**Background**
A national rehabilitation service fits people amputated above the knee. Many are heavy, work outdoors or swim, and wear out or drown their present legs. The service will tender for a complete right-side microprocessor-controlled prosthetic leg, from socket to foot. It resists bending of the knee as the wearer walks, descends stairs and sits.

**Goals**
- Carry a wearer of 136 kg, with steps of 1,600 N and hard landings of 4,000 N.
- Resist knee bending with 34 Nm rated and 40 Nm peak, and follow a swing of 384°/s.
- Bend to 120°.
- Let the wearer secure the knee by hand for standing, straight or bent up to 20°, even with a flat battery. Otherwise an unpowered knee must swing freely.
- Run 48 hours on a charge, and recharge overnight from the service's 24 V, 1 A supply.

**Constraints**
- 1,000 legs a year.
- Whole leg no heavier than 3.65 kg.
- At most 90 mm wide at the knee, to pass under trousers.
- Reference size: knee centre 470 mm above the sole, within 5 mm; foot to enter a shoe 280 mm long inside.
- Sealed to IP68, for rain, pools and the sea.
- Clinics must be able to exchange socket and foot. The socket joins by four M6 bolts on a 36 mm square. Alignment joints use the standard pyramid: four faces at 14° on a dome of 25 mm radius, held by M8 set screws, with at least 6° of tilt each way.
- Structural proof to ISO 10328.

The maker is an orthopaedic device firm with machining, grinding and electronics assembly. Its suppliers offer sheet metal, stamping, casting, forging, extrusion, plastics and rubber moulding, glass-fibre laminates, printing, heat treatment and surface finishing.

# The design

**What the wearer's weight does to the knee**

136 kg is 1,334 N. A step of 1,600 N is 1.2 times that, and a landing of 4,000 N three times. At toe-off the load passes ahead of the knee and presses it straight. With the line 79 mm ahead, 1,600 N × 0.079 m = 126 Nm on the extension stop at every step. The 40 Nm brake works the other way. It holds full weight only up to 40 / 1,334 = 30 mm behind the axis, so a well-bent knee yields under a heavy wearer. Standing needs a positive lock, for which I take 190 Nm.

**Resisting without driving**

A motor giving 40 Nm at 384°/s (6.7 rad/s) delivers 268 W, and needs a reducer that would drag when unpowered. The brief asks only for resistance.

A hydraulic cylinder on a 25 mm crank needs 43 mm of stroke for 120°. Its lever halves at both ends, so 40 Nm becomes 3.2 kN there. It would also fill the shin where the battery must go.

I choose a magnetorheological brake on the knee axis. Current stiffens the fluid, there is no gearing, and without current the knee is free.

**Sixty-two gaps in one barrel**

A single drum of 28 mm radius and 45 mm length, with fluid at 38 kPa, gives only 2π × 0.028² × 0.045 × 38,000 = 8.4 Nm. Thin discs multiply the area. There are 32 inner and 31 outer steel blades, 0.3 mm thick and 0.025 mm apart, which overlap from radius 18.2 to 24.2 mm. Torque is 62 × (2π/3) × 38,000 × (0.0242³ − 0.0182³) = 40.2 Nm, in a stack 20.5 mm wide.

The gap area is 799 mm². At 0.6 T its flux puts 1.7 T in the 19 mm core, which mild steel carries. The coil has 260 turns and turns with the shin, so no lead crosses the joint.

Two 45 × 58 × 7 bearings sit outside the stack. Their worst load fore and aft comes with the wearer's full weight on the folded leg: 1,334 N × 0.225 m = 300 Nm on a stop 34 mm from the axis puts 300 / 0.034 / 2 = 4.4 kN on each, against a static rating of about 5 kN. Sideways bending loads them too, and is to be tested. Each inner ring has 0.05 mm of end play, so the tie rods clamp plates and forks but never the balls. Two spring-energised lip seals hold the fluid, and a vented bladder takes up its swelling.

Seals drag about 0.3 Nm. A spiral spring straightens the shin with 1.3 Nm at full extension and 2.3 Nm at 120°. Its 1.3 × 10 mm strip then sees 6 × 2,300 / (10 × 1.3²) = 817 MPa, and 14% more, 931 MPa, in its end bends. The temper of the 301 strip has yet to be specified to suit.

**Stops and the standing lock**

Rubber bumpers soften both ends of travel. After 0.5 mm of give at full extension, the housing's crown bears on a solid horn of the frame. At 42 mm from the axis, 126 Nm is 3 kN a step.

The lock is a ratchet under the housing with teeth for 0, 10 and 20°. Teeth and pawl are hooked by 6°, so load draws the pawl in. A cross button with 4 mm of travel lifts the pawl, and a ball detent keeps it on one side or the other. It needs no power, and releases only when unloaded.

**A shin split down the middle**

A one-piece tube would be easier to seal, but cutters could not reach its inner rooms, nor could the forks be laid into pockets. I split the frame along its middle plane. The upper room, with the lock, stays wet and drains. Only the lower room, 44 × 81.5 mm in side view, and the bay behind it are sealed, by 1.5 mm cord and the rear panel's gasket. That avoids sealing the button and pawl.

Each fork's tongue lies in a pocket with 0.04 mm of play, so walls carry the moment and screws only hold it in. Frame, forks and housing are 7075-T6. Cast aluminium would not bear the horn's repeated stress, estimated at up to 210 MPa.

Below, a load cell carries everything through two webs, each 3.5 × 26 mm and 28.5 mm apart. 100 Nm gives 100,000 / 28.5 / 91 = 39 MPa, a good signal for strain gauges. Two 6 mm pins, 31 mm apart, take its moment into the frame.

**A foot that gives**

A C-shaped leaf, 60 × 14 mm in the bend, runs down to a sole leaf. A 4 kN forefoot load acts 186 mm ahead of the bend: 4,000 × 186 / 1,960 = 380 MPa. Aluminium 7075 would bear that statically. At about 71 GPa against 40, however, it gives little more than half as much, and it is heavier. I use glass-epoxy with fibres along the curve; every seventh ply is cloth at 45°, which keeps the holes from splitting. Carbon would be thinner and lighter, but the suppliers named work in glass. A rubber wedge softens heel strike, and a TPU shell fills the shoe.

**Socket and alignment**

The polypropylene socket is formed hot over each wearer's limb shape. A pressed 2.5 mm aluminium cup under its end spreads the bending moment to four M6 bolts. It sees 130 MPa at toe-off, so a landing with the same lever brings 130 × 4,000 / 1,600 = 325 MPa. 5052 sheet is easier to press but yields at about 195, so the cup is 7075-T6, which yields at 503. Three hardened stainless pyramids give alignment at socket, shin and foot. A ground shim under each brings its faces square when the thread is tight.

**Power, sensing and leads**

Four 18650 cells give 14.5 V × 3.5 Ah = 51 Wh. Over 48 hours that allows 1.06 W on average. Full braking draws 2² × 4.7 Ω = 19 W, so current must come in short pulses, which is another reason for the lock. Charging takes at least 51 / 24 = 2.1 hours.

A magnet on the thigh side faces a potted angle sensor on the axis. Six leads run inside the right fork to the sealed room through a slit grommet. The panel's leads have a loop, so it can be unplugged after it is lifted off.

**Making a thousand a year**

The knee's structural parts are milled or turned from billet. The 63,000 blades justify two stamping dies and are then ground. The socket's cup is pressed from annealed sheet, then solution-treated, trued, aged to T6 and anodised. Covers, panel and shell are injection-moulded, and gaskets and foam pads die-cut. The leaves are milled off wide cured panels, so fibres run uncut round the bends.

**Assembly and service**

The brake is stacked, closed, evacuated and filled as a unit. It drops with its leads into the right frame half, which already holds main board and load cell, followed by pawl and battery, and the left half closes over them. Knee, foot and socket then meet at the pyramids. Four screws free the rear panel. A new battery means opening the frame, and peeling off the front pad that is glued across both halves.

**Against the brief**

- Volume: not shown. The processes suit 1,000 a year, but the hours of milling and blade stacking must be worked out against the shop's capacity.
- 136 kg, steps and ISO 10328: to be tested. Landings: missed by calculation. The horn is the weak spot, at up to 210 MPa a step against about 220, and slightly past its 503 MPa yield in a landing with the same lever. With 300 Nm on the folded-leg stop, the forks' roots may take a slight local set. Horn and roots must be thicker, by an amount to be worked out, at some cost in weight. The laminate needs coupons, and the socket has yet to be proved at 4 kN. Its aluminium cup bears a landing by calculation, with 325 MPa against a yield of 503.
- 40 Nm peak: 40.2 Nm calculated. This and the 34 Nm rating at 1.5 A are to be tested.
- 384°/s and free swing without power: no gearing limits them; fluid drag is to be tested.
- 120° of bend: met; the bumpers touch at 120° and the solid stop follows 1.5° later.
- Hand-set lock up to 20°: positions met; strength to be tested.
- 48 hours: to be tested against the 1.06 W budget. Overnight charging: to be tested, with 2.1 hours as the floor.
- 3.65 kg: missed. The pieces add up to about 4.2 kg, mostly because of the glass leaves. These must become carbon, from a supplier beyond those named. The leaves' 390 cm³ weigh about 0.78 kg; carbon, three times as stiff, can be 0.7 as thick at 0.8 of the density, which saves 0.78 × (1 − 0.7 × 0.8) = 0.34 kg. The other 0.21 kg, and whatever the thicker horn and roots add, must come off other parts, still to be found; if it can't, will the service accept a heavier leg?
- Width: met, 80 mm over the hub covers.
- Knee centre: met, 472 mm. Shoe: met, foot about 272 mm.
- IP68: to be tested. Use in the sea stays open: pyramids, ratchet and pawl are 420 stainless, which pits in salt water, and need a more resistant grade that is hard enough.
- Interfaces and exchange in the clinic: met, by the socket's four bolts and the pyramids' set screws, with 7° of tilt each way. There is no length adjuster; other leg lengths need other connectors, and only one is in the model yet.

**Not yet fit for a hard landing**

The model below still has the present horn, fork roots, glass leaves and 420 stainless parts. The first two hold up release, because the wearer falls if one gives way. The weight must be settled before the tender.

design.py (build123d, millimetres) builds the pieces and their assembly, and ends with product, the parts list, where each made piece names the folder of its shop programs. Its other words: bodies: what moves as one, the first standing still; joins: how the copies of a body hold; joints: a tree, each at 0 in the pose drawn; holds_by: the pair that keeps a setting, or hand, or load; lifted: off the floor for this move; stops: copies that meet at the end of a range; followers: pushed along until they touch; springs: their two ends; cables: drawn only; order: each copy with the way it comes from, and how far; show: about six seconds of the product at work; stands: false if it is held, hung or bolted down; mounted: what a wall, door or bench holds; carries: the load of its use; yearly: how many are made in a year; spec: the ratings, loads, sizes and flows of such a product; drives: what moves each axis; tools: tool points with their payload. Part 1 of 3:

FILE: design.py
"""Microprocessor knee leg: socket, magnetorheological knee, connector and spring foot, for the right side.

x points forward, y along the knee axis to the wearer's left, z up. Heights are counted from the knee axis.
"""

import functools
import math

from build123d import *


RIGHT, LEFT = SIDES = (-1, 1)
KNEE_Z = 472  # knee axis over the sole
LINE_X = 7  # the pyramids' line, ahead of the axis
FLEXION = 120
PITCH = {2: 0.4, 2.5: 0.45, 3: 0.5, 4: 0.7, 5: 0.8, 6: 1.0, 8: 1.25, 20: 1.5}
CLEAR = {2: 2.2, 2.5: 2.9, 3: 3.4, 4: 4.5, 5: 5.5, 6: 6.6}
SINK = {3: 6.72, 4: 8.96, 5: 11.2, 6: 13.44}  # ISO 10642 heads

# Prosthetic pyramid adapter: four faces at 14 degrees on a dome of R25, held by four M8 set screws
DOME_R, DOME_D, DOME_FOOT = 25, 38, 1.5
HEAD_D, HEAD_W, HEAD_H, HEAD_ANGLE = 20, 17, 11, 14
NECK_R, NECK_RISE = 2, 0.8  # the radius at the root of each face, and the root's height over the dome
STUD_D, STUD_L, STUD_RELIEF_D, STUD_RELIEF_Z, STUD_BORE, STUD_BORE_TIP = 20, 9, 17.7, -2, 14, 5  # M20 x 1.5, hollow
# Each stud is first run home on a gauge shim, and its own shim is then ground to 0.31 to 0.69, so that the faces come square when it is tight:
# 0.01 is 2.4 degrees, which the range of the torque takes up. Two pins lock it, through two of the dome's four holes for the pin spanner;
# they are tapped, so that a screw draws them when a pyramid is worn
PULL_THREAD = (2, 2.5)
TIMING_T, STUD_PIN_D, STUD_PIN_L, STUD_PIN_R, STUD_PIN_DEEP, STUD_PIN_HOLE = 0.5, 4, 10, 14.5, 6.5, 4.1
DOME_CENTRE = DOME_FOOT - math.sqrt(DOME_R**2 - DOME_D**2 / 4)
NECK_H = DOME_CENTRE + math.sqrt(DOME_R**2 - HEAD_D**2 / 4)
TILT, TWIST, SET_SCREW_L, SET_SCREW_HEIGHT = 7, 5, 16, 7
SEAT_D, ROOM_D, RIM_D = 34, 28.5, 36  # a receiver's spherical seat, its room for the head, its rim
RIM_H = math.sqrt(DOME_R**2 - SEAT_D**2 / 4)
ROOM_H = math.sqrt(DOME_R**2 - ROOM_D**2 / 4)
CROWN_Z, CELL_BOTTOM, MOUNT_TOP = 44, -193, -237  # the three pyramids' faces
UPPER_PIVOT, LOWER_PIVOT, FOOT_PIVOT = CROWN_Z + DOME_CENTRE, CELL_BOTTOM - DOME_CENTRE, MOUNT_TOP + DOME_CENTRE
CONNECTOR_D, CONNECTOR_HALF = 46, (LOWER_PIVOT - FOOT_PIVOT) / 2

# Socket and its four-hole adapter: M6 on a square of 36
BARREL_D, BARREL_WIDE_Z, BARREL_TOP, BARREL_TOP_D, WAIST_D = 50, 65, 73, 43, 38.5
FLANGE_Z, FLANGE_T, FLANGE_W, FLANGE_R, BOLT_SQUARE = 81, 5, 52, 8, 36
DRAIN_D, DRAIN_Z = 6, 77
PLATE_T, PLATE_HOLE = 4, 35
ANCHOR_D, BLOCK_BORE, END_PAD_T, END_PAD_HOLE = 70, 38, 10, 11.5
SOCKET_GASKET_T, SOCKET_GASKET_GAP = 1, 0.8  # free and squeezed
BLOCK_Z, BLOCK_H, BLOCK_D, BLOCK_TOP_D = FLANGE_Z + FLANGE_T + PLATE_T, 7.5, 68, 82
# The doubler is a metal cup under the socket's overhang: 108 Nm at toe-off give 130 MPa in it, and 7.5 MPa in the socket's wall.
# A landing of 4000 N gives 325 MPa in the cup, which is why it is 7075-T6
DOUBLER_T, DOUBLER_REAR, DOUBLER_SLOPE, DOUBLER_TOP, DOUBLER_R = 2.5, (-40, 104), 17, 143, 80
SOCKET_Z, SOCKET_WALL, KNUCKLE_R, BRIM_TRIM = BLOCK_Z + BLOCK_H + DOUBLER_T, 3.2, 2, 3
ANCHOR_Z = SOCKET_Z + SOCKET_WALL + SOCKET_GASKET_GAP
LIMB = [(SOCKET_Z + SOCKET_WALL, -32, 46, 39), (113, -35, 71, 47.5), (125, -37.5, 96, 55), (146, -40, 125.5, 65.5), (164, -42, 138, 71.5),
        (185, -43.5, 146, 75.5), (208, -45.5, 152.5, 78.5), (230, -48, 158, 82),  # z, rear, front, half width
        (265, -50.5, 162.5, 85), (293, -53, 165, 87.5), (305, -55.5, 167.5, 90)]  # up to a flared brim just under the ischium
VALVE_ROW, VALVE_LEAN, VALVE_D, VALVE_L, VALVE_FLANGE_D, VALVE_SEAL_T = 3, 22, 12, 10, 18, 1.5  # on the inner side of the thigh
SEAM_ROW, SEAM_STEP, SEAM_H = 4, 0.6, 18  # the upper seam is a level step, which runs out into the wall above it
SOCKET_BOLTS = [(a * BOLT_SQUARE / 2, b * BOLT_SQUARE / 2) for a in (-1, 1) for b in (-1, 1)]

# Brake: at 2 A the core drives 0.6 T through 62 gaps of fluid, which then shears at 38 kPa and holds 40 Nm
BLADES, BLADE_T, BLADE_GAP = 63, 0.3, 0.025
SHEAR_ID, SHEAR_OD, BLADE_PLAY = 36.4, 48.4, 0.2
STACK = (BLADES * (BLADE_T + BLADE_GAP) + BLADE_GAP) / 2  # half the stack's width
GROOVE_D, TOOTH_D = 3.2, 3.0
OUTER_TEETH, OUTER_TOOTH_R, INNER_TEETH, INNER_TOOTH_R = 24, 24.2, 18, 18.6
SPLINE_D, SPLINE_BORE, HOUSING_BORE = SHEAR_ID - 2 * BLADE_PLAY, 22.4, SHEAR_OD + 2 * BLADE_PLAY
RODS, ROD_R, ROD_HOLE, ROD_L = 6, 13.4, 3.2, 43
KEY_PIN_D, KEY_PIN_L, KEY_PIN_IN, KEY_PINS = 3, 12, 4, [(0, ROD_R), (0, -ROD_R)]  # they clock spline, plates and forks, and carry the torque
CORE_D, CORE_PILOT_D, CORE_PILOT_IN, CORE_CHAMFER, WINDING_D = 19, 12, 1.5, 0.6, 22  # 1.7 T in the core
POLE_T, POLE_D, POLE_STEP, POLE_RELIEF = 5, 52.2, 0.8, 0.4  # the side plates
POLE_Y = STACK + POLE_T
RIM_BACK, SPLINE_SHORT = 0.45, 0.15  # a plate's rim turns 0.6 from the housing's shoulder and 0.45 from the seal; the worst stack floats by 0.32
SEAL_LAND, SEAL_LAND_AT, SEAL_BORE, SEAL_W, SEAL_GRIP = 48.5, 1.1, 52.5, 3.4, 0.2  # the lip seals sit fast in the housing, and run on the steel of the side plates
STATIC_RING, STATIC_GROOVE = (31, 1), (30.8, 33.6, 0.8)
LEAD_AT, LEAD_D = (0, -9.6), 2.5
BEARING_D, BEARING_OD, BEARING_W, BEARING_LAND = 45, 58, 7, 48.6  # 61809
END_PLAY = 0.05  # behind each inner ring, so that the tie rods never clamp the bearings through their balls
SHIM_T, SHIM_ID, FIT, LEAD_IN, SPLINE_LEAD_IN = 0.3, 49.4, 0.02, 0.4, 0.3

# Fluid. Three of the housing's grooves are galleries, too narrow for a tooth, which reach every gap. A duct joins one to the reservoir
# in the nose. The bladder there is open to the air and is left half flat: it keeps 0.3 bar on the fluid and gives 200 mm3 each way; the fluid swells by 2.3 mm3/K
GALLERIES, GALLERY_D, GALLERY_R, DUCT_D, DUCT_Y, DUCT_ANGLE = 3, 2.6, 24.8, 3, 7, 45
RESERVOIR_R, RESERVOIR_ANGLE, RESERVOIR_MOUTH_D = 38.2, 45, 12
CHAMBER_D, CHAMBER_Y, GLAND_D, GLAND_Y, GLAND_H, PLUG_SEAT_Y = 8, -10, 10, 14, 1.2, -18
CAP_D, CAP_L, CAP_SPIGOT_D, CAP_SPIGOT_L, CAP_GRIP = 11, 6.8, 5.5, 3, 0.04
BLADDER_D, BLADDER_L, BLADDER_WALL, BLADDER_FLANGE_D, BLADDER_FLANGE_T = 7.2, 23, 0.8, 9, 1.5
RESERVOIR_BORES = [(RESERVOIR_MOUTH_D, GLAND_Y + GLAND_H + CAP_L), (CAP_D, GLAND_Y + GLAND_H), (GLAND_D, GLAND_Y), (CHAMBER_D, CHAMBER_Y)]  # each with the y of its floor
FILL_SEAL = (11, 6.7, 1)  # bonded seal for M6

# Housing, with the crown that carries the upper pyramid
HOUSING_R, HOUSING_Y, WING_Y, WING_R = 31, 22.5, 32, 31.6
BEARING_Y = HOUSING_Y - BEARING_W
CROWN_REAR = (CROWN_Z * math.cos(math.radians(180 - FLEXION)) - HOUSING_R) / math.sin(math.radians(180 - FLEXION))
CROWN_FRONT, NOSE_R, NOSE_ANGLE, ROOT_R = 25, 45.3, 33, 4.2
KEEL_R, KEEL_FROM, KEEL_TO, KEEL_Y = 37.4, -104, -62, 11
# The flexion stop is a radial step in the crown's back, on each side of the keel's width and behind the covers. It works 34 from the axis:
# 300 Nm give 105 MPa on its faces and 4.4 kN on each bearing
STOP_ANGLE, STOP_ROOT_R = 120, 1
ARM_SCREWS = [(-1, 37.5), (17, 36)]
WING_HOLE_AT, WING_HOLE_D, WING_HOLE_DEEP = (8, 37.5), 8, 19  # the wings are drilled out for lightness

# Forks, arms, extension spring and angle sensor
FORK_IN, FORK_OUT, FORK_FLOOR, CUP_D = 23, 31.5, POLE_Y + 3, 39
TONGUE_IN, TONGUE_OUT, TONGUE_PLAY = 17, 24, 0.04  # the walls of the frame's pocket carry the tongue, whose back is a dovetail; the screws only hold it in
RIM_ROOM_D = 57  # lightens the forks' rings
TONGUE_END = -72
TONGUE_ROOT_R, TONGUE_BLEND_R = 2, 20  # the tongue rises from the ring's face on a root radius, and its front edge blends into the rim
TONGUE_STEP_R = HOUSING_R + TONGUE_ROOT_R
TONGUE = [(0, -20, 0), (-9, -50, 4.2), (-3, -53, 4), (-3, TONGUE_END, 4.5), (22, TONGUE_END, 4.5), (26, -60, 10), (26, -8, 0)]
BRIDGE_OUT, BRIDGE_REACH, BRIDGE_ANGLE, BRIDGE_PLAY = 26.5, 35, -68, 0.2
FORK_SCREWS = [(20.5, -35), (2.5, -66.5), (17, -66.5)]
CABLE_WAY_X, CABLE_WAY_W, CABLE_WAY_FLOOR, CABLE_WINDOW = 10, 4.6, 24, (-27, -39)  # on the neck's neutral line
SHIELD_Y, SHIELD_T, SHIELD_SEAT_D = 23, 0.5, 36.4
SENSOR_Y, SENSOR_BOARD, SENSOR_SCREW_X, BOARD_T = 27, (57, 14), 25.5, 1.0
POTTING, POTTING_Y = (32, 17, 5), (25.5, 30.8)  # the angle board is cast in resin, with its leads' ends; only its bare ears stand out
SENSOR_PARTS = {"sensor": ((0, 0), (7, 5.2, 1.9)), "capacitor": ((-5.5, 1), (1, 1.8, 1)), "resistor": ((0, 4.2), (1.8, 1, 0.6))}
SENSOR_PADS = [(5.5 + 2.2 * k, -4) for k in range(4)]
ARM_T, ARM_HUB_R, ARM_TOP = 2.5, 14.5, [(-5.5, 41.5, 4), (20, 41.5, 4), (23, 34, 4)]
MAGNET_D, MAGNET_T, MAGNET_Y, MAGNET_BOSS_D = 6, 2.5, 31.2, 10
# The extension spring is a flat spiral of half turns, which flexion winds tighter: 1.3 Nm and 450 MPa with the knee straight,
# 640 MPa in a stride's 60 degrees, and 2.3 Nm and 820 MPa at 120 degrees; the end bends add 14 %
STRIP_T, STRIP_W, STRIP_Y, PRELOAD = 1.3, 10, 24, 145
SPIRAL_RADII, HOOK_R, HOOK_L, LEG_PAST = [round(9 + 0.85 * k, 2) for k in range(15)], 3.5, 3, 5.5
ARBOR_D, ARBOR_Y, STRIP_SLOT, SPIRAL_ROOM_D = 10, 24.5, 1.5, 44
CRANK_Y, CRANK_IN_R, CRANK_OUT_R, CRANK_TOP = WING_Y + ARM_T, 23, 26.3, [(19.5, 31.5, 1), (-0.5, 31.5, 1)]  # the left arm is cranked out over the spring

# Hub covers
COVER_R, COVER_TOP = 31.5, [(36.5, 22, 1.5), (22, 45, 5), (-10.4, 45, 5)]
FACE_R, FACE_TOP = 20, [(23.3, 31.6, 3), (19, 38, 3), (0, 38, 3)]
COVER_EDGE_Y, COVER_FACE_Y, COVER_Y, COVER_WALL, FACE_BEVEL = 35, 38.4, 40, 2, 2.2
COVER_GROOVE, GROOVE_W, GROOVE_DEEP = [(-14.1, 12.3), (0.8, 36.5), (18, 36.5), (21.8, 31.2), (18.2, 0)], 1.2, 38
DIMPLE_D, DIMPLE_DEEP = 5, 0.7
DOTS_AT, DOTS, DOT_PITCH, DOT_D, DOT_DEEP = (4.5, 30), 3, 1.8, 1.2, 0.3
COVER_PEGS, PEG_D, PEG_CORE_D = [(-10.5, -3), (10.5, -3), (9, 28)], 3, 1.5
BUSH_D, BUSH_BORE, BUSH_L = 5, 2.6, 2.5  # rubber bushes grip the pegs of covers and flanks

# Lock: three teeth for 0, 10 and 20 degrees
LOCK_W, RATCHET_ROOT, RATCHET_TIP, FIRST_TOOTH, TOOTH_STEP, TOOTH_LAND, GULLET_R = 8, 37, 39.4, -76, 10, 1.5, 1.05
TOOTH_HOOK, GULLET_SINK = 6, 0.5  # teeth and pawl are hooked, so that the load draws the pawl in; the gullets between the teeth clear its nose
RATCHET_PIN_R, RATCHET_PINS, RATCHET_BACK_Z, RATCHET_PLAY = 34.1, (-97, -83, -69), -29, 0.1
PAWL_PIVOT, PAWL_PIN_D, PAWL_PIN_L, PAWL_PLAY, PAWL_NOSE_R, PAWL_LIFT = (34, -31), 5, 24, 0.05, 39.9, 4.5
BUTTON_AT, BUTTON_D, BUTTON_L, BUTTON_TRAVEL, BUTTON_PLAY = (13, -52), 6, 58.6, 4, 0.06
CAM_D, CAM_HOLD, CAM_RAMP, COLLAR_D, COLLAR_L, NOTCH_R, NOTCH_DEEP = 10.6, 1.4, 2.4, 9, 4, 2, 0.6
PAWL_SPRING_D, PAWL_SPRING_WIRE, PAWL_SPRING_X, PAWL_BACK_X, NEST_H = 5, 0.6, (26, 40), 29, 7.2
DETENT_Y, DETENT_GAP = (TONGUE_IN + TONGUE_OUT) / 2, 0.2

# Shin: z, x of the rear ridge, rear shoulder (x, y), x of the flank's rear and front creases,
# x of the front shoulder and of the front ridge, half width
SHIN = [(30, -21, -17, 25, 14, 28, 33.5, 37, 31), (15, -21, -17, 25, 17, 33, 39.5, 43, 33),
        (0, -21, -17, 25, 18, 34, 43, 47.5, 33.5), (-15, -21, -17, 25, 17, 32, 43, 48.5, 34),
        (-30, -21, -17, 25, 8, 28.5, 42, 47.5, 34), (-45, -21, -17, 25, -6, 25.5, 40.5, 46, 34),
        (-60, -22.5, -19, 25, -14, 24, 39.5, 45, 34), (-75, -25.5, -22, 25, -18.5, 23.5, 38.5, 44, 34),
        (-90, -26.5, -23, 25, -19.5, 24, 37.5, 43, 34), (-105, -25.5, -22.5, 24.5, -19, 25, 37, 42.5, 33.5),
        (-120, -23.5, -20.5, 24, -17.5, 26, 37, 42, 33), (-135, -20, -17.5, 23, -14.5, 26.5, 37, 41.5, 32),
        (-150, -16.5, -14, 22, -11.5, 27, 36.5, 41, 31), (-165, -14.5, -12.5, 21, -10, 27, 36, 40.5, 30),
        (-180, -13.5, -11.5, 20, -9, 26, 34.5, 39, 29), (-195, -12.5, -10.5, 19, -8, 24, 32, 36.5, 28)]
FRONT_SHOULDER_Y, FLANK_CROWN, SKIN_T, RECESS, SEAM = 17, 1.5, 2, 2.2, 0.15
FRAME_BOTTOM, HUB_ROOM_R, NECK_Y = -180, 32, 23
BAND_EDGE = [(-30, -143), (45, -179.5)]
FLANK_EDGE = [(27, -17.5), (20.9, -26.4), (10.7, -40.3), (0.5, -51.6), (-5.9, -60.4), (-9.3, -73), (-9.8, -92), (-8.6, -114.7), (-6.8, -137)]
FLANK_FOOT = [(-6.2, -142, 7), (32.5, -162.5, 6), (32.5, FRAME_BOTTOM - 5, 0), (60, FRAME_BOTTOM - 5, 0), (60, 40, 0), (10, 40, 0), (10, -5, 0)]
SLIT, SLIT_W = [(8, -40.5), (15, -42.5), (20.3, -49.3), (19.4, -62.5), (7.6, -75), (4.8, -97)], 1.2
PAD_EDGE = [(0, 1), (12, -1), (22, -18), (27, -36), (28, -62), (27.5, -86), (24.5, -101), (14, -108), (0, -109)]  # y, z
FLANK_PEGS = [(26, -27, 27.9), (18, -100, 27.9), (-2, -112, 28), (20, -151.5, 25.2)]  # x, z, y of the hole's floor
BUMPER, EXTENSION_BUMPER_R, EXTENSION_BUMPER_Y, FLEXION_BUMPER_X, FLEXION_BUMPER_Y = (5, 9, 2), 37.9, 16.5, -13.9, 5.5
STOP_GAP, STOP_OVER = 0.5, 1.5  # a bumper gives so much, or so many degrees of flexion; then the crown bears on the frame

# Rooms in each frame half: outline (x, z, corner radius) and depth from the middle
PAWL_ROOM = [(10, -10, 0), (38, -10, 3.2), (40.5, -31, 6), (37, -46, 3.2), (37, -58, 3.2), (10, -58, 0)], LOCK_W / 2 + 0.15
KEEL_ROOM_R, KEEL_ROOM_Y = 40, KEEL_Y + 0.5
LOCK_ROOM = [(-11, -20, 0), (-11, -50, 4.2), (10, -50, 0), (10, -20, 0)], TONGUE_IN  # ahead of the forks the frame stays solid, as the root of the horn that stops extension
DRY_TOP, DRY_FLOOR, DRY_REAR, DRY_FRONT = -79, -160.5, -9.5, 34.5
DRY_ROOMS = [([(DRY_REAR, DRY_TOP, 4.2), (DRY_REAR, DRY_FLOOR, 4.2), (DRY_FRONT, DRY_FLOOR, 4.2), (DRY_FRONT, DRY_TOP, 4.2)], 13),
             ([(DRY_REAR, DRY_TOP, 4.2), (DRY_REAR, DRY_FLOOR, 4.2), (31, DRY_FLOOR, 4.2), (31, DRY_TOP, 4.2)], 19.5),
             ([(DRY_REAR, DRY_TOP, 4.3), (DRY_REAR, -147, 4.3), (25, -147, 4.3), (25, DRY_TOP, 4.3)], 26),
             ([(DRY_REAR, DRY_TOP, 4.3), (DRY_REAR, -150, 4.3), (3, DRY_FLOOR, 4.3), (29, DRY_FLOOR, 4.3), (29, DRY_TOP, 4.3)], 21.5)]
UNDERCUT_D, UNDERCUT_X, UNDERCUT_Y, UNDERCUT_Z = 25, -16, (14.5, DRY_ROOMS[2][1]), (-92, -124)  # lightens the dry room's rear corners
SUMP_DRAIN_AT, SUMP_DRAIN_D = (10, -72), 4  # the lock room drains to both sides, behind the flanks' slits
FLANK_HOLLOW, FLANK_HOLLOW_Y = [(3.5, -98), (12.5, -98), (12.5, -106), (32, -106), (32, -145), (4, -145), (-3.5, -140), (-5, -117.5), (3.5, -117.5)], 28
CORD_D, CORD_OFFSET, CORD_GROOVE = 1.5, 2.2, (2, 1.15)
BAY_CORDS = [[(-18.8, -61), (-7, -61), (-7, -76.5)], [(-18.8, -122), (-12.3, -122)]]  # from the panel's gasket to the frame seal
FORK_SEAT_Y, FLAP_TOP = 27.5, [(-15, -33), (8, -33), (22.5, -47)]
FLAP_ROOMS = [([(22.5, -60), (-15, -60)], TONGUE_OUT - 0.2), ([(22.5, -72), (9, -76), (-15, -76)], FORK_SEAT_Y),
              ([(22.5, -72), (9, -76), (7, -95), (-15, -95)], 29.5)]  # lower edge and floor; deepest under the flap's tip
CROSS_SCREWS, CROSS_SEAT_Y, CROSS_SEAT_D, CROSS_THREAD = [(-11, -57), (31.5, -67)], 13, 8, 13.5
# The plugs pass the three cable holes; a slit grommet for six leads then goes round the leads and into each hole
CABLE_HOLE_D, HUB_HOLE, PANEL_HOLE, GAUGE_HOLE = 8, (2, -12), (-6.3, -83.2), (9, -9)
LEAD_WIRE_D, LEAD_PITCH, SEAL_D, SEAL_L, SEAL_PITCH, SLEEVE_D, SLEEVE_L = 0.8, 0.9, 8.8, 4.5, 1.3, 2.7, 8

# Main board, battery and load cell
MAIN_BOARD, MAIN_AT, MAIN_Y, BOARD_ROOM_R = (33, 66), (7.75, -113), 23.5, 4.5
MAIN_SCREWS, MAIN_BOSS_D, MAIN_THREAD = [(-5.25, -142.5), (20.75, -142.5), (20.75, -83.5)], 7.4, 2.6
# The plugs lie flat, under the pack: the place of each socket, and the way that it opens, in degrees on the board
MAIN_PLUGS = {"battery": ((10.6, 22.5), 90), "coil": ((0.7, 22.5), 90), "angle": ((-7.9, 23), 90),
              "panel": ((8, -17), 0), "gauges": ((-0.8, -25), 270)}
GAUGE_WAYS = 7  # one stays empty, so that the plugs of gauges and panel cannot be swapped
PANEL_PLUG, PORT_PLUG, PLUG_MOUTH, PLUG_RISE = (-5.5, 6), (4, -5.6), 3.3, 1.4  # those on the panel board's back open downward
CELL_D, PACK_L, PACK_AT, PACK_LINER = 18.6, 68, (10.5, (DRY_TOP + DRY_FLOOR) / 2), (24, 50, 2)
PACK_PAD, PACK_BUFFER, PACK_BUFFER_Y = (2 * DRY_ROOMS[0][1], 73, 8), (21, 20, 8.5), 6.5  # the pad fills the room's front recess; a buffer lies at each end
# Two fitted pins carry the foot's moment from the load cell's head into both cheeks of the frame; the screws only draw the cheeks up
LOAD_CELL_TOP, LOAD_CELL_HEAD, LOAD_CELL_W, LOAD_CELL_Y, LOAD_CELL_BASE, LOAD_CELL_PLAY, WEB_RELIEF = -165.2, (-10.5, 31.5), 32, 13, 8.5, 0.2, 0.5
WINDOW_W, WINDOW_H, WINDOW_R, PLINTH_L, PLINTH_H, PLINTH_R = 25, 7.5, 2.1, 39, 7, 6
WINDOW_Z = CELL_BOTTOM + LOAD_CELL_BASE + WINDOW_H / 2
LOAD_CELL_PINS, LOAD_CELL_PIN_D, LOAD_CELL_PIN_L, LOAD_CELL_PIN_END = [(-5, -171.2), (26, -171.2)], 6, 40, 20.3
LOAD_CELL_SCREWS, GAUGE, GAUGE_Y, LEAD_WAY_D, LEAD_WAY_DEEP = [(2.5, -172), (15.5, -172)], (0.3, 7, 3), 6, 4.5, 2.2
STUD_ROOM = 1  # over the window's floor; a plug keeps it free while the gauges are potted

# Rear panel
PANEL_SEAT_X, PANEL_W, PANEL_R, PANEL_WALL = -18.7, 32, 4.5, 2
PANEL_GASKET_T, PANEL_STOP_H, PANEL_STOP_D = 2, 1.5, 4.4  # 30 Shore A; four stops set its squeeze of 0.5, of which the panel's bow takes 0.06
PANEL_ARC = [(-24.5, -60), (-29, -91), (-25.6, -123)]
PANEL_Z, PANEL_L, PANEL_X = (PANEL_ARC[0][1] + PANEL_ARC[2][1]) / 2, PANEL_ARC[0][1] - PANEL_ARC[2][1], PANEL_SEAT_X - PANEL_STOP_H
BAY_X, BAY_Y, BAY_Z = -14, 10.5, (-70, -114)
PANEL_SCREWS, PANEL_SCREW_X = [(y, PANEL_Z + z) for y in (-11.5, 11.5) for z in (-27, 27)], -22
KEY_Z, KEY_D, LAMP_Z, LAMP_D, LAMP_YS, KEYPAD_X, KEYPAD = -90, 8, -79, 2, (-8, -4, 0, 4, 8), -25.2, (22, 20, 1)
PANEL_BOARD, PANEL_BOARD_Z, PANEL_BOARD_X, PANEL_BOARD_SCREWS = (25, 30), -85.5, -21, [(-7.5, -97.5), (0, -73.5)]
KEY_GAP, PANEL_BOARD_HOLE = 2.2, 5.8  # the plunger's height over the board; the depth of the board screws' holes
KEY_RING, KEY_RING_SQUEEZE, LAMP_SQUEEZE = (11, 13.4), 0.45, 0.3
PORT_Z, PORT_X, PORT_WALL, PORT_D, PORT_FLANGE_D = -109, -27, 2.5, 8, 12
PORT_RING, PORT_GLAND = (8, 1), (10.6, 0.75)

# Foot; a leaf is its start, its heading, and (straight, bend, radius) in turn
# Both leaves are a glass-epoxy spring laminate, for steps of 1600 N and landings of 4000 N: unidirectional rovings follow the curve from end to end,
# and every seventh ply is cloth at 45 degrees, which keeps the holes from splitting
SPRING_T, SPRING_W, SPRING_SLOPE, TOE_SLOPE = 14, 60, 36, 14
BUTT_T, BUTT_L, BUTT_RUN_OUT, BUTT_R = 16, 58, 87, 60  # the spring is thicker where the clamp's bolts pierce it
BUTT_TIP_W, BUTT_TAPER = 50, (16, 35)  # its top end narrows between these x
SPRING_HOLE, SPRING_HOLE_SINK, LINER_T = 6.5, 7.3, 0.3  # reamed and chamfered; a film keeps the mount from fretting the spring
SPRING_TAPER = (-35, 14)  # it narrows to the sole leaf's width between these x
SPRING_PATH = ((29.5, -253), 180 + SPRING_SLOPE, [(92.5, 114, 50), (54, 30 - TOE_SLOPE, 200), (55, 0, 0)])
SOLE_END_T, SOLE_END_L, SOLE_W, SOLE_TOE, SOLE_HEEL, SOLE_BEND_R = 5, 12, 48, 180, -72, 90
SOLE_SEAT, ARCH, ARCH_H = (-10, 62), (-56, 38, 116), 11.5  # the seat's ends, back from the spring's toe; the arch's rear, crest and front
SOLE_END_R, KEEPER_L, KEEPER_PLAY = 23, 6, 0.1
SOLE_BOLTS, SOLE_BOLT_SEAT, SOLE_SINK_RUN_OUT = [(16, -11), (16, 11)], 11, 1.5  # back from the spring's toe end, y; their heads' depth under the spring
MOUNT_FRONT, MOUNT_REAR, MOUNT_HEEL, MOUNT_W, MOUNT_BEVEL = 27, -12.5, -22, 44, 3.5
CLAMP_AT, CLAMP_SIZE, CLAMP_BOLT_Y, CLAMP_THREAD = (13, 38), (17, 46, 5), 15, 10.5
MOUNT_HOLLOW_AT, MOUNT_HOLLOW_D, MOUNT_HOLLOW_DEEP = 34, 18, 9
SHELL_WALL, SHELL_H = 2, 74
SOLE_LEVEL = SHELL_WALL - KNEE_Z
SHELL = [(0, -76, 184, 31, 38), (9, -81, 190, 35, 43), (20, -82, 183, 37, 43.5), (31, -82, 158, 37, 42), (42, -81, 121, 37, 39.5),
         (53, -80, 86, 36.5, 37), (64, -78, 59, 36, 35), (75, -76, 40, 35, 33), (86, -74, 30, 34, 32)]  # height, heel, toe, half widths
HEEL_PAD_X, HEEL_PAD_W = (22, 46), 32


# ---------------------------------------------------------------- helpers

def polar(r, angle):
    return r * math.cos(math.radians(angle)), r * math.sin(math.radians(angle))


def ring_of(count, r):
    return [polar(r, 360 / count * k) for k in range(count)]


def rounded(points):
    """A polygon of (x, y) or (x, y, corner radius)."""
    with BuildSketch() as sketch:
        with BuildLine():
            Polyline(*[p[:2] for p in points], close=True)
        make_face()
        for p in points:
            if len(p) > 2 and p[2]:
                fillet(sketch.vertices().sort_by_distance((p[0], p[1], 0))[0], p[2])
    return sketch.sketch


def discs(d, places=((0, 0),)):
    with BuildSketch() as sketch:
        with Locations(*places):
            Circle(d / 2)
    return sketch.sketch


def oblong(w, h, r=0, at=(0, 0), angle=0):
    with BuildSketch() as sketch:
        with Locations(at):
            RectangleRounded(w, h, r, rotation=angle) if r else Rectangle(w, h, rotation=angle)
    return sketch.sketch


def bent_line(points, radius=2.5):
    with BuildLine() as line:
        FilletPolyline(*points, radius=radius) if len(points) > 2 else Line(*points)
    return line.wire()


def stroke(points, width, radius=2.5):
    """A line of that width, with round ends."""
    with BuildSketch() as sketch:
        with BuildLine():
            add(bent_line(points, radius))
            offset(amount=width / 2)
        make_face()
    return sketch.sketch


def teardrop(r, corners, inset=0):
    """A circle about the knee axis, drawn out to corners that are listed from the front to the rear."""
    first, last = Vector(corners[0][:2]), Vector(corners[-1][:2])
    front = polar(r, math.degrees(math.atan2(first.Y, first.X) - math.acos(r / first.length)))
    rear = polar(r, math.degrees(math.atan2(last.Y, last.X) + math.acos(r / last.length)))
    with BuildSketch() as sketch:
        with BuildLine():
            Polyline(front, *[c[:2] for c in corners], rear)
            ThreePointArc(rear, (0, -r), front)
        make_face()
        if inset:
            offset(amount=-inset, kind=Kind.INTERSECTION)
        for x, z, radius in corners:
            fillet(sketch.vertices().sort_by_distance((x, z, 0))[0], radius)
    return sketch.sketch


def at_y(y):
    """The side view's plane (x, z) at y."""
    return Plane.XZ.offset(-y)


def across(sketch, y0, y1, mode=Mode.ADD):
    """Extrudes a side view from y0 to y1."""
    return extrude(at_y(min(y0, y1)) * sketch, amount=abs(y1 - y0), dir=(0, 1, 0), mode=mode)


def drafted(first, last, y0, y1, mode=Mode.ADD):
    """Joins two side views of like shape, at y0 and y1."""
    return loft([at_y(y0) * first, at_y(y1) * last], ruled=True, mode=mode)


def lengthwise(sketch, x0, x1, mode=Mode.ADD, taper=0):
    """Extrudes a front view (y, z) from x0 to x1."""
    return extrude(Plane.YZ.offset(x0) * sketch, amount=abs(x1 - x0), dir=(math.copysign(1, x1 - x0), 0, 0), taper=taper, mode=mode)


def turned(points):
    """Revolves (radius, z) about z; a third number is the radius of an arc that leads to the point."""
    with BuildSketch(Plane.XZ) as sketch:
        with BuildLine():
            for a, b in zip(points, [*points[1:], points[0]]):
                RadiusArc(a[:2], b[:2], b[2]) if len(b) > 2 else Line(a[:2], b[:2])
        make_face()
    return revolve(sketch.sketch, Axis.Z)


def hole(at, along, d, depth, sink=0):
    with Locations(Plane(at, z_dir=along)):
        Cylinder(d / 2, depth, align=(Align.CENTER, Align.CENTER, Align.MIN), mode=Mode.SUBTRACT)
        if sink:
            Cone(sink / 2, d / 2, (sink - d) / 2, align=(Align.CENTER, Align.CENTER, Align.MIN), mode=Mode.SUBTRACT)


def core_size(d):
    return round(d - PITCH[d], 2 if d < 4 else 1)


def drilled_depth(d, depth):
    return round(depth + 2 * PITCH[d], 1)


def tapped(at, along, d, depth):
    """A blind thread, with its core hole two pitches deeper."""
    hole(at, along, d, depth)
    hole(at, along, core_size(d), drilled_depth(d, depth))


def walk(path):
    """The stations (point, heading) of a leaf, at both ends of each straight."""
    point, heading, stations = Vector(path[0]), path[1], []
    for straight, bend, radius in path[2]:
        stations += [(point, heading), (point := point + Vector(polar(straight, heading)), heading)]
        centre = point + Vector(polar(radius, heading + math.copysign(90, bend)))
        heading += bend
        point = centre - Vector(polar(radius, heading + math.copysign(90, bend)))
    return stations


def leaf(path, thickness):
    """The side view of a bent leaf."""
    stations = walk(path)
    sides = [[p + Vector(polar(s * thickness / 2, h + 90)) for p, h in stations] for s in (-1, 1)]
    with BuildSketch() as sketch:
        with BuildLine():
            for side in sides:
                for k, (a, b) in enumerate(zip(side, side[1:])):
                    if k % 2:
                        TangentArc(a, b, tangent=polar(1, stations[k][1]))
                    elif path[2][k // 2][0]:
                        Line(a, b)
            Line(sides[0][0], sides[1][0])
            Line(sides[0][-1], sides[1][-1])
        make_face()
    return sketch.sketch


# ---------------------------------------------------------------- pyramids, receivers, socket

def set_screw_axes():
    """Tip and inward direction of a receiver's four set screws, from the dome's centre."""
    r = HEAD_W / 2 - (HEAD_H - SET_SCREW_HEIGHT) * math.tan(math.radians(HEAD_ANGLE))
    run, rise = polar(1, HEAD_ANGLE)
    return [(Vector(*polar(r, a), NECK_H - DOME_CENTRE + SET_SCREW_HEIGHT), Vector(*polar(-run, a), rise)) for a in (0, 90, 180, 270)]


STUD_PROFILE = [(STUD_D / 2 - 1.2, -STUD_L), (STUD_D / 2, 1.2 - STUD_L), (STUD_D / 2, STUD_RELIEF_Z), (STUD_RELIEF_D / 2, STUD_RELIEF_Z), (STUD_RELIEF_D / 2, TIMING_T)]
SPANNER_HOLES = [polar(STUD_PIN_R, angle) for angle in (45, 135, 225, 315)]
STUD_PINS = SPANNER_HOLES[::2]
NECK_ROOT = (HEAD_W / 2 - (HEAD_H - NECK_RISE) * math.tan(math.radians(HEAD_ANGLE)), NECK_H + NECK_RISE)


def turned_pyramid():
    """z = 0 is the seat, under the shim."""
    with BuildPart() as part:
        turned([(0, STUD_BORE_TIP), (STUD_BORE / 2, STUD_BORE_TIP - STUD_BORE / 2 * math.tan(math.radians(20))), (STUD_BORE / 2, -STUD_L), *STUD_PROFILE,
                (DOME_D / 2, TIMING_T), (DOME_D / 2, DOME_FOOT), (HEAD_D / 2, NECK_H, -DOME_R), (HEAD_D / 2, NECK_H + HEAD_H), (0, NECK_H + HEAD_H)])
    return part.part


def make_pyramid():
    root, up, out = Vector(NECK_ROOT), Vector(polar(DOME_R, 90 - HEAD_ANGLE)), Vector(polar(DOME_R, -HEAD_ANGLE))
    beside_face = rounded([(*NECK_ROOT, NECK_R), *((p.X, p.Y) for p in (root + out, root + out + up, root + up))])
    with BuildPart() as part:
        add(turned_pyramid())
        for angle in (0, 90, 180, 270):
            extrude(Rot(0, 0, angle) * (Plane.XZ * beside_face), DOME_D, both=True, mode=Mode.SUBTRACT)
        extrude(discs(STUD_PIN_HOLE, SPANNER_HOLES), NECK_H, mode=Mode.SUBTRACT)
    return part.part


def make_timing_shim():
    with BuildPart() as part:
        with BuildSketch():
            Circle(DOME_D / 2)
            Circle(STUD_D / 2 + 0.2, mode=Mode.SUBTRACT)
            add(discs(STUD_PIN_HOLE + 0.3, STUD_PINS), mode=Mode.SUBTRACT)
        extrude(amount=TIMING_T)
    return part.part


def stud_pins(z):
    """Where the two pins enter a pyramid's seat."""
    return [(LINE_X + x, y, z) for x, y in STUD_PINS]


BARREL = [(RIM_D / 2, RIM_H), (20, RIM_H + 3), (BARREL_D / 2, BARREL_WIDE_Z - UPPER_PIVOT, -26), (BARREL_TOP_D / 2, BARREL_TOP - UPPER_PIVOT, -11),
          (WAIST_D / 2, BARREL_TOP - UPPER_PIVOT), (WAIST_D / 2, FLANGE_Z - UPPER_PIVOT)]


def make_socket_receiver():
    """About the centre of the dome that it sits on."""
    under, top = FLANGE_Z - UPPER_PIVOT, FLANGE_Z + FLANGE_T - UPPER_PIVOT
    with BuildPart() as part:
        turned([(ROOM_D / 2, ROOM_H), (SEAT_D / 2, RIM_H, DOME_R), *BARREL, (ROOM_D / 2, under)])
        with BuildSketch(Plane.XY.offset(under)):
            RectangleRounded(FLANGE_W, FLANGE_W, FLANGE_R)
            Circle(ROOM_D / 2, mode=Mode.SUBTRACT)
            add(discs(CLEAR[6], SOCKET_BOLTS), mode=Mode.SUBTRACT)
        extrude(amount=top - under)
        across(discs(DRAIN_D, [(0, DRAIN_Z - UPPER_PIVOT)]), -WAIST_D, WAIST_D, Mode.SUBTRACT)
        for tip, inward in set_screw_axes():
            hole(tip, -inward, 8, 25)
    return part.part


CONNECTOR_WALL = [(RIM_D / 2, CONNECTOR_HALF - RIM_H), (CONNECTOR_D / 2, CONNECTOR_HALF - RIM_H - 5)]


def connector_screw_axes():
    return [(Vector(t.X, t.Y, s * (t.Z - CONNECTOR_HALF)), Vector(w.X, w.Y, s * w.Z)) for s in (-1, 1) for t, w in set_screw_axes()]


def make_connector():
    """A double receiver, about its middle."""
    room, rim = CONNECTOR_HALF - ROOM_H, CONNECTOR_HALF - RIM_H
    with BuildPart() as part:
        turned([(ROOM_D / 2, room), (SEAT_D / 2, rim, -DOME_R), *CONNECTOR_WALL, *[(r, -z) for r, z in CONNECTOR_WALL[::-1]],
                (SEAT_D / 2, -rim), (ROOM_D / 2, -room, -DOME_R)])
        for tip, inward in connector_screw_axes():
            hole(tip, -inward, 8, 25)
    return part.part


def make_socket_plate():
    with BuildPart() as part:
        with BuildSketch():
            RectangleRounded(FLANGE_W, FLANGE_W, FLANGE_R)
            Circle(PLATE_HOLE / 2, mode=Mode.SUBTRACT)
            add(discs(CLEAR[6], SOCKET_BOLTS), mode=Mode.SUBTRACT)
        extrude(amount=PLATE_T)
    return part.part


def anchor_outline():
    with BuildSketch() as sketch:
        Circle(ANCHOR_D / 2)
        Circle(BLOCK_BORE / 2, mode=Mode.SUBTRACT)
        add(discs(CLEAR[6], SOCKET_BOLTS), mode=Mode.SUBTRACT)
    return sketch.sketch


def make_anchor_plate():
    """Lies inside the socket and backs its floor out to the wall."""
    with BuildPart() as part:
        extrude(anchor_outline(), PLATE_T)
    return part.part


def make_socket_gasket():
    """Under the anchor plate; it keeps the air from the bolt holes."""
    with BuildPart() as part:
        extrude(anchor_outline(), SOCKET_GASKET_T)
    return part.part


def make_end_pad():
    """Keeps the limb's end off the anchor plate and the bolts' heads."""
    with BuildPart() as part:
        with BuildSketch():
            Circle(ANCHOR_D / 2)
            add(discs(END_PAD_HOLE, SOCKET_BOLTS), mode=Mode.SUBTRACT)
        extrude(amount=END_PAD_T)
    return part.part


def make_socket_block():
    with BuildPart() as part:
        turned([(BLOCK_BORE / 2, 0), (BLOCK_D / 2, 0), (BLOCK_TOP_D / 2, BLOCK_H - 2), (BLOCK_TOP_D / 2, BLOCK_H), (BLOCK_BORE / 2, BLOCK_H)])
        extrude(discs(CLEAR[6], SOCKET_BOLTS), BLOCK_H, mode=Mode.SUBTRACT)
    return part.part


def limb_model():
    with BuildPart() as model:
        for z, rear, front, half in LIMB:
            with BuildSketch(Plane.XY.offset(z)):
                with Locations(((rear + front) / 2, 0)):
                    Ellipse((front - rear) / 2, half)
        loft()
        fillet(model.faces().sort_by(Axis.Z)[0].edges(), KNUCKLE_R)
    return model.part


def seam_band(wall=0):
    """The upper seam, on the model or on the wall over it."""
    z, rear, front, half = LIMB[SEAM_ROW]
    with BuildPart() as band:
        for rise, step in ((-4 * SEAM_STEP, -2.5 * SEAM_STEP), (0, SEAM_STEP), (SEAM_H, SEAM_STEP + 0.3)):
            with BuildSketch(Plane.XY.offset(z - wall / 5 + rise)):
                with Locations(((rear + front) / 2, 0)):
                    Ellipse((front - rear) / 2 + wall + step, half + wall + step)
        loft(ruled=True)
    return band.part


def over_limb(thickness):
    """The limb's model with a layer on it."""
    with BuildPart() as model:
        add(limb_model())
        offset(amount=thickness)
    return model.part


def valve_axis():
    """The valve's place on the inside of the socket's wall, and the way out."""
    z, rear, front, half = LIMB[VALVE_ROW]
    return Vector((rear + front) / 2, half, z), Vector(0, *polar(1, -VALVE_LEAN))


def make_socket():
    """Formed over a model of the wearer's limb, on which it holds by suction."""
    at, out = valve_axis()
    with BuildPart() as part:
        add(over_limb(SOCKET_WALL))
        split(bisect_by=Plane.XY.offset(LIMB[-1][0] - BRIM_TRIM), keep=Keep.BOTTOM)
        add(seam_band(SOCKET_WALL))
        add(seam_band(), mode=Mode.SUBTRACT)
        add(limb_model(), mode=Mode.SUBTRACT)
        for x, y in SOCKET_BOLTS:
            hole((LINE_X + x, y, SOCKET_Z), (0, 0, 1), CLEAR[6], SOCKET_WALL + 0.01)
        hole(at - 2 * out, out, VALVE_D + 0.2, SOCKET_WALL + 4)
    return part.part


def make_socket_doubler():
    """The socket's end lies in it, and the four bolts clamp both; it carries the wearer's moment back to the block."""
    (x, z), front = DOUBLER_REAR, LIMB[-1][2]
    shoulder = x + (DOUBLER_TOP - z) / math.tan(math.radians(DOUBLER_SLOPE))
    with BuildPart() as part:
        add(over_limb(SOCKET_WALL + DOUBLER_T))
        across(rounded([(x, z), (x, BLOCK_Z), (front, BLOCK_Z), (front, DOUBLER_TOP), (shoulder, DOUBLER_TOP, DOUBLER_R)]), -front, front, Mode.INTERSECT)
        add(over_limb(SOCKET_WALL), mode=Mode.SUBTRACT)
        for x, y in SOCKET_BOLTS:
            hole((LINE_X + x, y, BLOCK_Z), (0, 0, 1), CLEAR[6], BLOCK_H + DOUBLER_T + 1)
        hole((LINE_X, 0, BLOCK_Z), (0, 0, 1), BLOCK_BORE, BLOCK_H + DOUBLER_T + 1)
    return part.part


# ---------------------------------------------------------------- brake

GALLERY_ANGLES = [RESERVOIR_ANGLE + 360 / GALLERIES * k for k in range(GALLERIES)]
OUTER_TOOTH_PLACES = [polar(OUTER_TOOTH_R, angle) for angle in range(0, 360, 360 // OUTER_TEETH) if angle not in GALLERY_ANGLES]
RESERVOIR_AT = polar(RESERVOIR_R, RESERVOIR_ANGLE)


def blade_outline(inner):
    with BuildSketch() as sketch:
        if inner:
            Circle(SHEAR_OD / 2)
            with BuildSketch(mode=Mode.SUBTRACT):
                Circle((SPLINE_D + BLADE_PLAY) / 2)
                add(discs(TOOTH_D, ring_of(INNER_TEETH, INNER_TOOTH_R)), mode=Mode.SUBTRACT)
        else:
            Circle((HOUSING_BORE - BLADE_PLAY) / 2)
            add(discs(TOOTH_D, OUTER_TOOTH_PLACES))
            Circle(SHEAR_ID / 2, mode=Mode.SUBTRACT)
    return sketch.sketch


def make_inner_blade():
    with BuildPart() as part:
        extrude(blade_outline(True), BLADE_T)
    return part.part


def make_outer_blade():
    with BuildPart() as part:
        extrude(blade_outline(False), BLADE_T)
    return part.part

def make_inner_spline():
    r, bore, lead = SPLINE_D / 2, SPLINE_BORE / 2, SPLINE_LEAD_IN
    with BuildPart() as part:
        turned([(bore, -STACK), (r - lead, -STACK), (r, lead - STACK), (r, STACK - lead), (r - lead, STACK), (bore, STACK)])
        for places, d in ((ring_of(INNER_TEETH, INNER_TOOTH_R), GROOVE_D), (ring_of(RODS, ROD_R), ROD_HOLE), (KEY_PINS, KEY_PIN_D)):
            extrude(discs(d, places), STACK, both=True, mode=Mode.SUBTRACT)
    return part.part


CORE_END, CORE_SHOULDER = POLE_Y + CORE_PILOT_IN, STACK - POLE_STEP
CORE_PROFILE = [((CORE_PILOT_D - 2 * FIT) / 2 - LEAD_IN, CORE_END), ((CORE_PILOT_D - 2 * FIT) / 2, CORE_END - LEAD_IN),
                ((CORE_PILOT_D - 2 * FIT) / 2, CORE_SHOULDER), (CORE_D / 2 - CORE_CHAMFER, CORE_SHOULDER), (CORE_D / 2, CORE_SHOULDER - CORE_CHAMFER)]


def make_core():
    with BuildPart() as part:
        turned([(0, CORE_END), *CORE_PROFILE, *[(r, -z) for r, z in CORE_PROFILE[::-1]], (0, -CORE_END)])
    return part.part


SEAL_LAND_PROFILE = [(BEARING_D / 2, POLE_T), (BEARING_D / 2, POLE_T - POLE_RELIEF), (SEAL_LAND / 2 - LEAD_IN, POLE_T - POLE_RELIEF),
                     (SEAL_LAND / 2, POLE_T - POLE_RELIEF - 1), (SEAL_LAND / 2, SEAL_LAND_AT)]
RIM_PROFILE = [(SHEAR_OD / 2 - 0.1, 0), (SHEAR_OD / 2, RIM_BACK), (POLE_D / 2, RIM_BACK)]


def make_side_plate():
    """z = 0 is the pole face."""
    step, bore = (SPLINE_BORE - 2 * FIT) / 2, CORE_PILOT_D / 2
    inner, outer, deep = STATIC_GROOVE
    with BuildPart() as part:
        turned([(bore + LEAD_IN, -POLE_STEP), (step - 0.3, -POLE_STEP), (step, 0.3 - POLE_STEP), (step, 0), *RIM_PROFILE,
                (POLE_D / 2, SEAL_LAND_AT), *SEAL_LAND_PROFILE[::-1], (bore, POLE_T), (bore, LEAD_IN - POLE_STEP)])
        with BuildSketch():
            Circle(outer / 2)
            Circle(inner / 2, mode=Mode.SUBTRACT)
        extrude(amount=deep, mode=Mode.SUBTRACT)
        for places, d in ((ring_of(RODS, ROD_R), ROD_HOLE), (KEY_PINS, KEY_PIN_D - FIT), ([LEAD_AT], LEAD_D)):
            extrude(discs(d, places), POLE_T, both=True, mode=Mode.SUBTRACT)
    return part.part


def make_seal_shim():
    with BuildPart() as part:
        with BuildSketch():
            Circle(BEARING_OD / 2 - 0.15)
            Circle(SHIM_ID / 2, mode=Mode.SUBTRACT)
        extrude(amount=SHIM_T)
    return part.part


def spline_bore():
    with BuildSketch() as sketch:
        Circle(HOUSING_BORE / 2)
        add(discs(GROOVE_D, OUTER_TOOTH_PLACES))
        add(discs(GALLERY_D, [polar(GALLERY_R, angle) for angle in GALLERY_ANGLES]))
    return sketch.sketch


def duct():
    """It is drilled aslant, from within the bore: its start, its way and its length."""
    (x, z), (out, back) = polar(1, RESERVOIR_ANGLE), polar(1, DUCT_ANGLE)
    lead, way = DUCT_D, Vector(out * x, -back, out * z)
    return Vector(x, 0, z) * HOUSING_BORE / 2 + Vector(0, DUCT_Y) - lead * way, way, lead + (RESERVOIR_R - HOUSING_BORE / 2 - DUCT_D / 2) / out


def make_bladder():
    """A thimble; z = 0 is the face of its flange that lies in the gland."""
    r, bore, end = BLADDER_D / 2, BLADDER_D / 2 - BLADDER_WALL, BLADDER_D / 2 - BLADDER_L
    with BuildPart() as part:
        turned([(0, -BLADDER_L), (r, end, -r), (r, 0), (BLADDER_FLANGE_D / 2, 0), (BLADDER_FLANGE_D / 2, BLADDER_FLANGE_T), (bore, BLADDER_FLANGE_T),
                (bore, end), (0, end - bore, bore)])
    return part.part


CAP_PROFILE = [(CAP_SPIGOT_D / 2 - LEAD_IN, -GLAND_H - CAP_SPIGOT_L), (CAP_SPIGOT_D / 2, LEAD_IN - GLAND_H - CAP_SPIGOT_L), (CAP_SPIGOT_D / 2, 0),
               (CAP_D / 2 - 0.1, 0), ((CAP_D + CAP_GRIP) / 2, 2 * LEAD_IN), ((CAP_D + CAP_GRIP) / 2, CAP_L)]


def make_bladder_cap():
    """Pressed home, it squeezes the bladder's flange. Its vent is tapped M3 for the filling rig."""
    with BuildPart() as part:
        turned([(0, CAP_PROFILE[0][1]), *CAP_PROFILE, (0, CAP_L)])
        hole((0, 0, CAP_L), (0, 0, -1), 3, CAP_L + GLAND_H + CAP_SPIGOT_L)
    return part.part


def under_ratchet(play=0):
    """All that lies below the ratchet's back."""
    return oblong(60, 20, 0, (0, RATCHET_BACK_Z - play - 10))


def make_housing():
    crown = [(CROWN_REAR, CROWN_Z, 1.5), (CROWN_FRONT, CROWN_Z, 1.5), (*polar(NOSE_R, NOSE_ANGLE), 1), (0, 0)]
    back = 270 - FLEXION
    step = polar(HOUSING_R / math.cos(math.radians(back - STOP_ANGLE)), STOP_ANGLE)
    with BuildSketch() as barrel:
        Circle(HOUSING_R)
        add(rounded([step, *crown]))
        for angle, r in ((NOSE_ANGLE, ROOT_R), (STOP_ANGLE, STOP_ROOT_R)):
            fillet(barrel.vertices().sort_by_distance(polar(HOUSING_R, angle))[0], r)
    with BuildSketch() as keel:
        Circle(KEEL_R)
        add(rounded([(0, 0), polar(60, KEEL_FROM), polar(60, KEEL_TO)]), mode=Mode.INTERSECT)
        Circle(HOUSING_R)
        for angle in (KEEL_FROM, KEEL_TO):
            fillet(keel.vertices().sort_by_distance(polar(HOUSING_R, angle))[0], ROOT_R)
    with BuildSketch() as wing:
        add(rounded([(CROWN_REAR, 0), *crown]))
        add(barrel.sketch, mode=Mode.INTERSECT)
        Circle(WING_R, mode=Mode.SUBTRACT)
    with BuildPart() as part:
        across(barrel.sketch, -HOUSING_Y, HOUSING_Y)
        across(keel.sketch, -KEEL_Y, KEEL_Y)
        across(under_ratchet(), -(LOCK_W + RATCHET_PLAY) / 2, (LOCK_W + RATCHET_PLAY) / 2, Mode.SUBTRACT)
        for side in SIDES:
            across(wing.sketch, side * HOUSING_Y, side * WING_Y)
        across(rounded([(0, 0), polar(HOUSING_R, back), step]), -KEEL_Y, KEEL_Y)
        across(spline_bore(), -HOUSING_Y, HOUSING_Y, Mode.SUBTRACT)
        for side in (RIGHT, LEFT):
            inward = (0, -side, 0)
            hole((0, side * HOUSING_Y, 0), inward, BEARING_OD - FIT, BEARING_W + SHIM_T, sink=BEARING_OD - FIT + 2 * LEAD_IN)
            hole((0, side * (BEARING_Y - SHIM_T), 0), inward, SEAL_BORE, BEARING_Y - SHIM_T - STACK + SPLINE_SHORT, sink=SEAL_BORE + 2 * LEAD_IN)
            hole((WING_HOLE_AT[0], side * WING_Y, WING_HOLE_AT[1]), inward, WING_HOLE_D, WING_HOLE_DEEP)
            for x, z in ARM_SCREWS:
                tapped((x, side * WING_Y, z), inward, 3, 8.5)
        across(discs(3 - FIT, [polar(RATCHET_PIN_R, a) for a in RATCHET_PINS]), -KEEL_Y, KEEL_Y, Mode.SUBTRACT)
        for d, floor in RESERVOIR_BORES:
            across(discs(d, [RESERVOIR_AT]), floor, WING_Y, Mode.SUBTRACT)
        across(discs(6, [RESERVOIR_AT]), PLUG_SEAT_Y, CHAMBER_Y, Mode.SUBTRACT)
        across(discs(RESERVOIR_MOUTH_D, [RESERVOIR_AT]), -WING_Y, PLUG_SEAT_Y, Mode.SUBTRACT)
        start, way, length = duct()
        hole(start, way, DUCT_D, length)
        tapped((LINE_X, 0, CROWN_Z), (0, 0, -1), STUD_D, STUD_L + 2.5)
        for at in stud_pins(CROWN_Z):
            hole(at, (0, 0, -1), STUD_PIN_D - FIT, STUD_PIN_DEEP)
    return part.part


def fork_outline(play=0):
    with BuildSketch() as sketch:
        Circle(HOUSING_R)
        add(rounded(TONGUE))
        for corner, r in ((TONGUE[0], ROOT_R), (TONGUE[-1], TONGUE_BLEND_R)):
            fillet(sketch.vertices().sort_by_distance((corner[0], -math.sqrt(HOUSING_R**2 - corner[0] ** 2), 0))[0], r)
        if play:
            offset(amount=play)
    return sketch.sketch


def bridge_outline(play=0):
    """Where the ring laps over the tongue."""
    with BuildSketch() as sketch:
        add(fork_outline())
        add(oblong(100, 100, 0, polar(BRIDGE_REACH - 50, BRIDGE_ANGLE), BRIDGE_ANGLE), mode=Mode.INTERSECT)
        offset(amount=-ROOT_R)
        offset(amount=ROOT_R + play)
    return sketch.sketch


def spiral_path():
    """The extension spring as a leaf: a leg across the axis, half turns that run out clockwise, and a hook that points forward."""
    reach = SPIRAL_RADII[0] - HOOK_R
    bend = 90 + math.degrees(math.asin(HOOK_R / reach))
    moves = [(math.sqrt(reach**2 - HOOK_R**2) + LEG_PAST, -bend, HOOK_R), *((0, -180, r) for r in SPIRAL_RADII), (0, 90, HOOK_R), (HOOK_L, 0, 0)]
    heading = bend - 90 + 180 * len(SPIRAL_RADII) % 360
    return polar(-LEG_PAST, heading), heading, moves


def hook_slot():
    tip, _ = walk(spiral_path())[-1]
    return [(SPIRAL_RADII[-1], STRIP_SLOT), (SPIRAL_RADII[-1], tip.Y), (tip.X, tip.Y)]


def rim_room(side):
    """On the left it leaves a lug for the spring's hook."""
    with BuildSketch() as sketch:
        Circle(RIM_ROOM_D / 2)
        if side == LEFT:
            add(oblong(20, 12, 0, (SPIRAL_RADII[-1] + 8, -HOOK_R)), mode=Mode.SUBTRACT)
            offset(amount=-3.1)
            offset(amount=3.1)
    return sketch.sketch


def fork(side):
    """A ring with the bearing's spigot, and a tongue that is screwed into the frame."""
    outward = (0, side, 0)
    with BuildPart() as housing_room:
        across(discs(2 * TONGUE_STEP_R), -FORK_IN, FORK_IN)
        fillet(housing_room.edges().filter_by(GeomType.CIRCLE), TONGUE_ROOT_R)
    with BuildPart() as tongue:
        across(fork_outline(), side * TONGUE_IN, side * TONGUE_OUT)
        add(housing_room.part, mode=Mode.SUBTRACT)
    with BuildPart() as part:
        across(discs(BEARING_D - FIT), side * POLE_Y, side * FORK_IN)
        chamfer(part.edges().filter_by(GeomType.CIRCLE).sort_by_distance((0, 0, 0))[0], LEAD_IN)
        across(discs(BEARING_LAND), side * (HOUSING_Y + END_PLAY), side * FORK_IN)
        across(discs(2 * HOUSING_R), side * FORK_IN, side * FORK_OUT)
        add(tongue.part)
        across(bridge_outline(), side * TONGUE_OUT, side * BRIDGE_OUT)
        hole((0, side * POLE_Y, 0), outward, CORE_PILOT_D, CORE_PILOT_IN + 0.3)
        across(discs(ROD_HOLE, ring_of(RODS, ROD_R)), 0, side * FORK_OUT, Mode.SUBTRACT)
        across(discs(KEY_PIN_D, KEY_PINS), 0, side * FORK_OUT, Mode.SUBTRACT)
        across(rim_room(side), side * SENSOR_Y, side * FORK_OUT, Mode.SUBTRACT)
        across(discs(4, FORK_SCREWS), 0, side * FORK_OUT, Mode.SUBTRACT)
        across(discs(BUTTON_D, [BUTTON_AT]), 0, side * FORK_OUT, Mode.SUBTRACT)
        if side == RIGHT:
            across(discs(SHIELD_SEAT_D), -FORK_FLOOR, -FORK_OUT, Mode.SUBTRACT)
            across(discs(CUP_D), -SHIELD_Y, -FORK_OUT, Mode.SUBTRACT)
            across(oblong(3 * HOUSING_R, SENSOR_BOARD[1] + 1), -SENSOR_Y, -FORK_OUT, Mode.SUBTRACT)
            across(discs(2, [(-SENSOR_SCREW_X, 0), (SENSOR_SCREW_X, 0)]), -FORK_IN, -FORK_OUT, Mode.SUBTRACT)
            across(discs(LEAD_D, [LEAD_AT]), 0, -FORK_OUT, Mode.SUBTRACT)
            top, bottom = CABLE_WINDOW
            across(oblong(CABLE_WAY_W, 20, 0, (CABLE_WAY_X, top + 5)), -CABLE_WAY_FLOOR, -FORK_OUT, Mode.SUBTRACT)
            across(oblong(CABLE_WAY_W, top - bottom, 2.1, (CABLE_WAY_X, (top + bottom) / 2)), 0, -FORK_OUT, Mode.SUBTRACT)
        else:
            across(discs(CUP_D), FORK_FLOOR, FORK_OUT, Mode.SUBTRACT)
            across(discs(SPIRAL_ROOM_D), STRIP_Y, FORK_OUT, Mode.SUBTRACT)
            across(stroke(hook_slot(), STRIP_SLOT, HOOK_R), STRIP_Y, FORK_OUT, Mode.SUBTRACT)
            hole((BUTTON_AT[0], DETENT_Y, BUTTON_AT[1]), (1, 0, 0), 4, 20)
    return part.part


def make_right_fork():
    return fork(RIGHT)


def make_left_fork():
    return fork(LEFT)
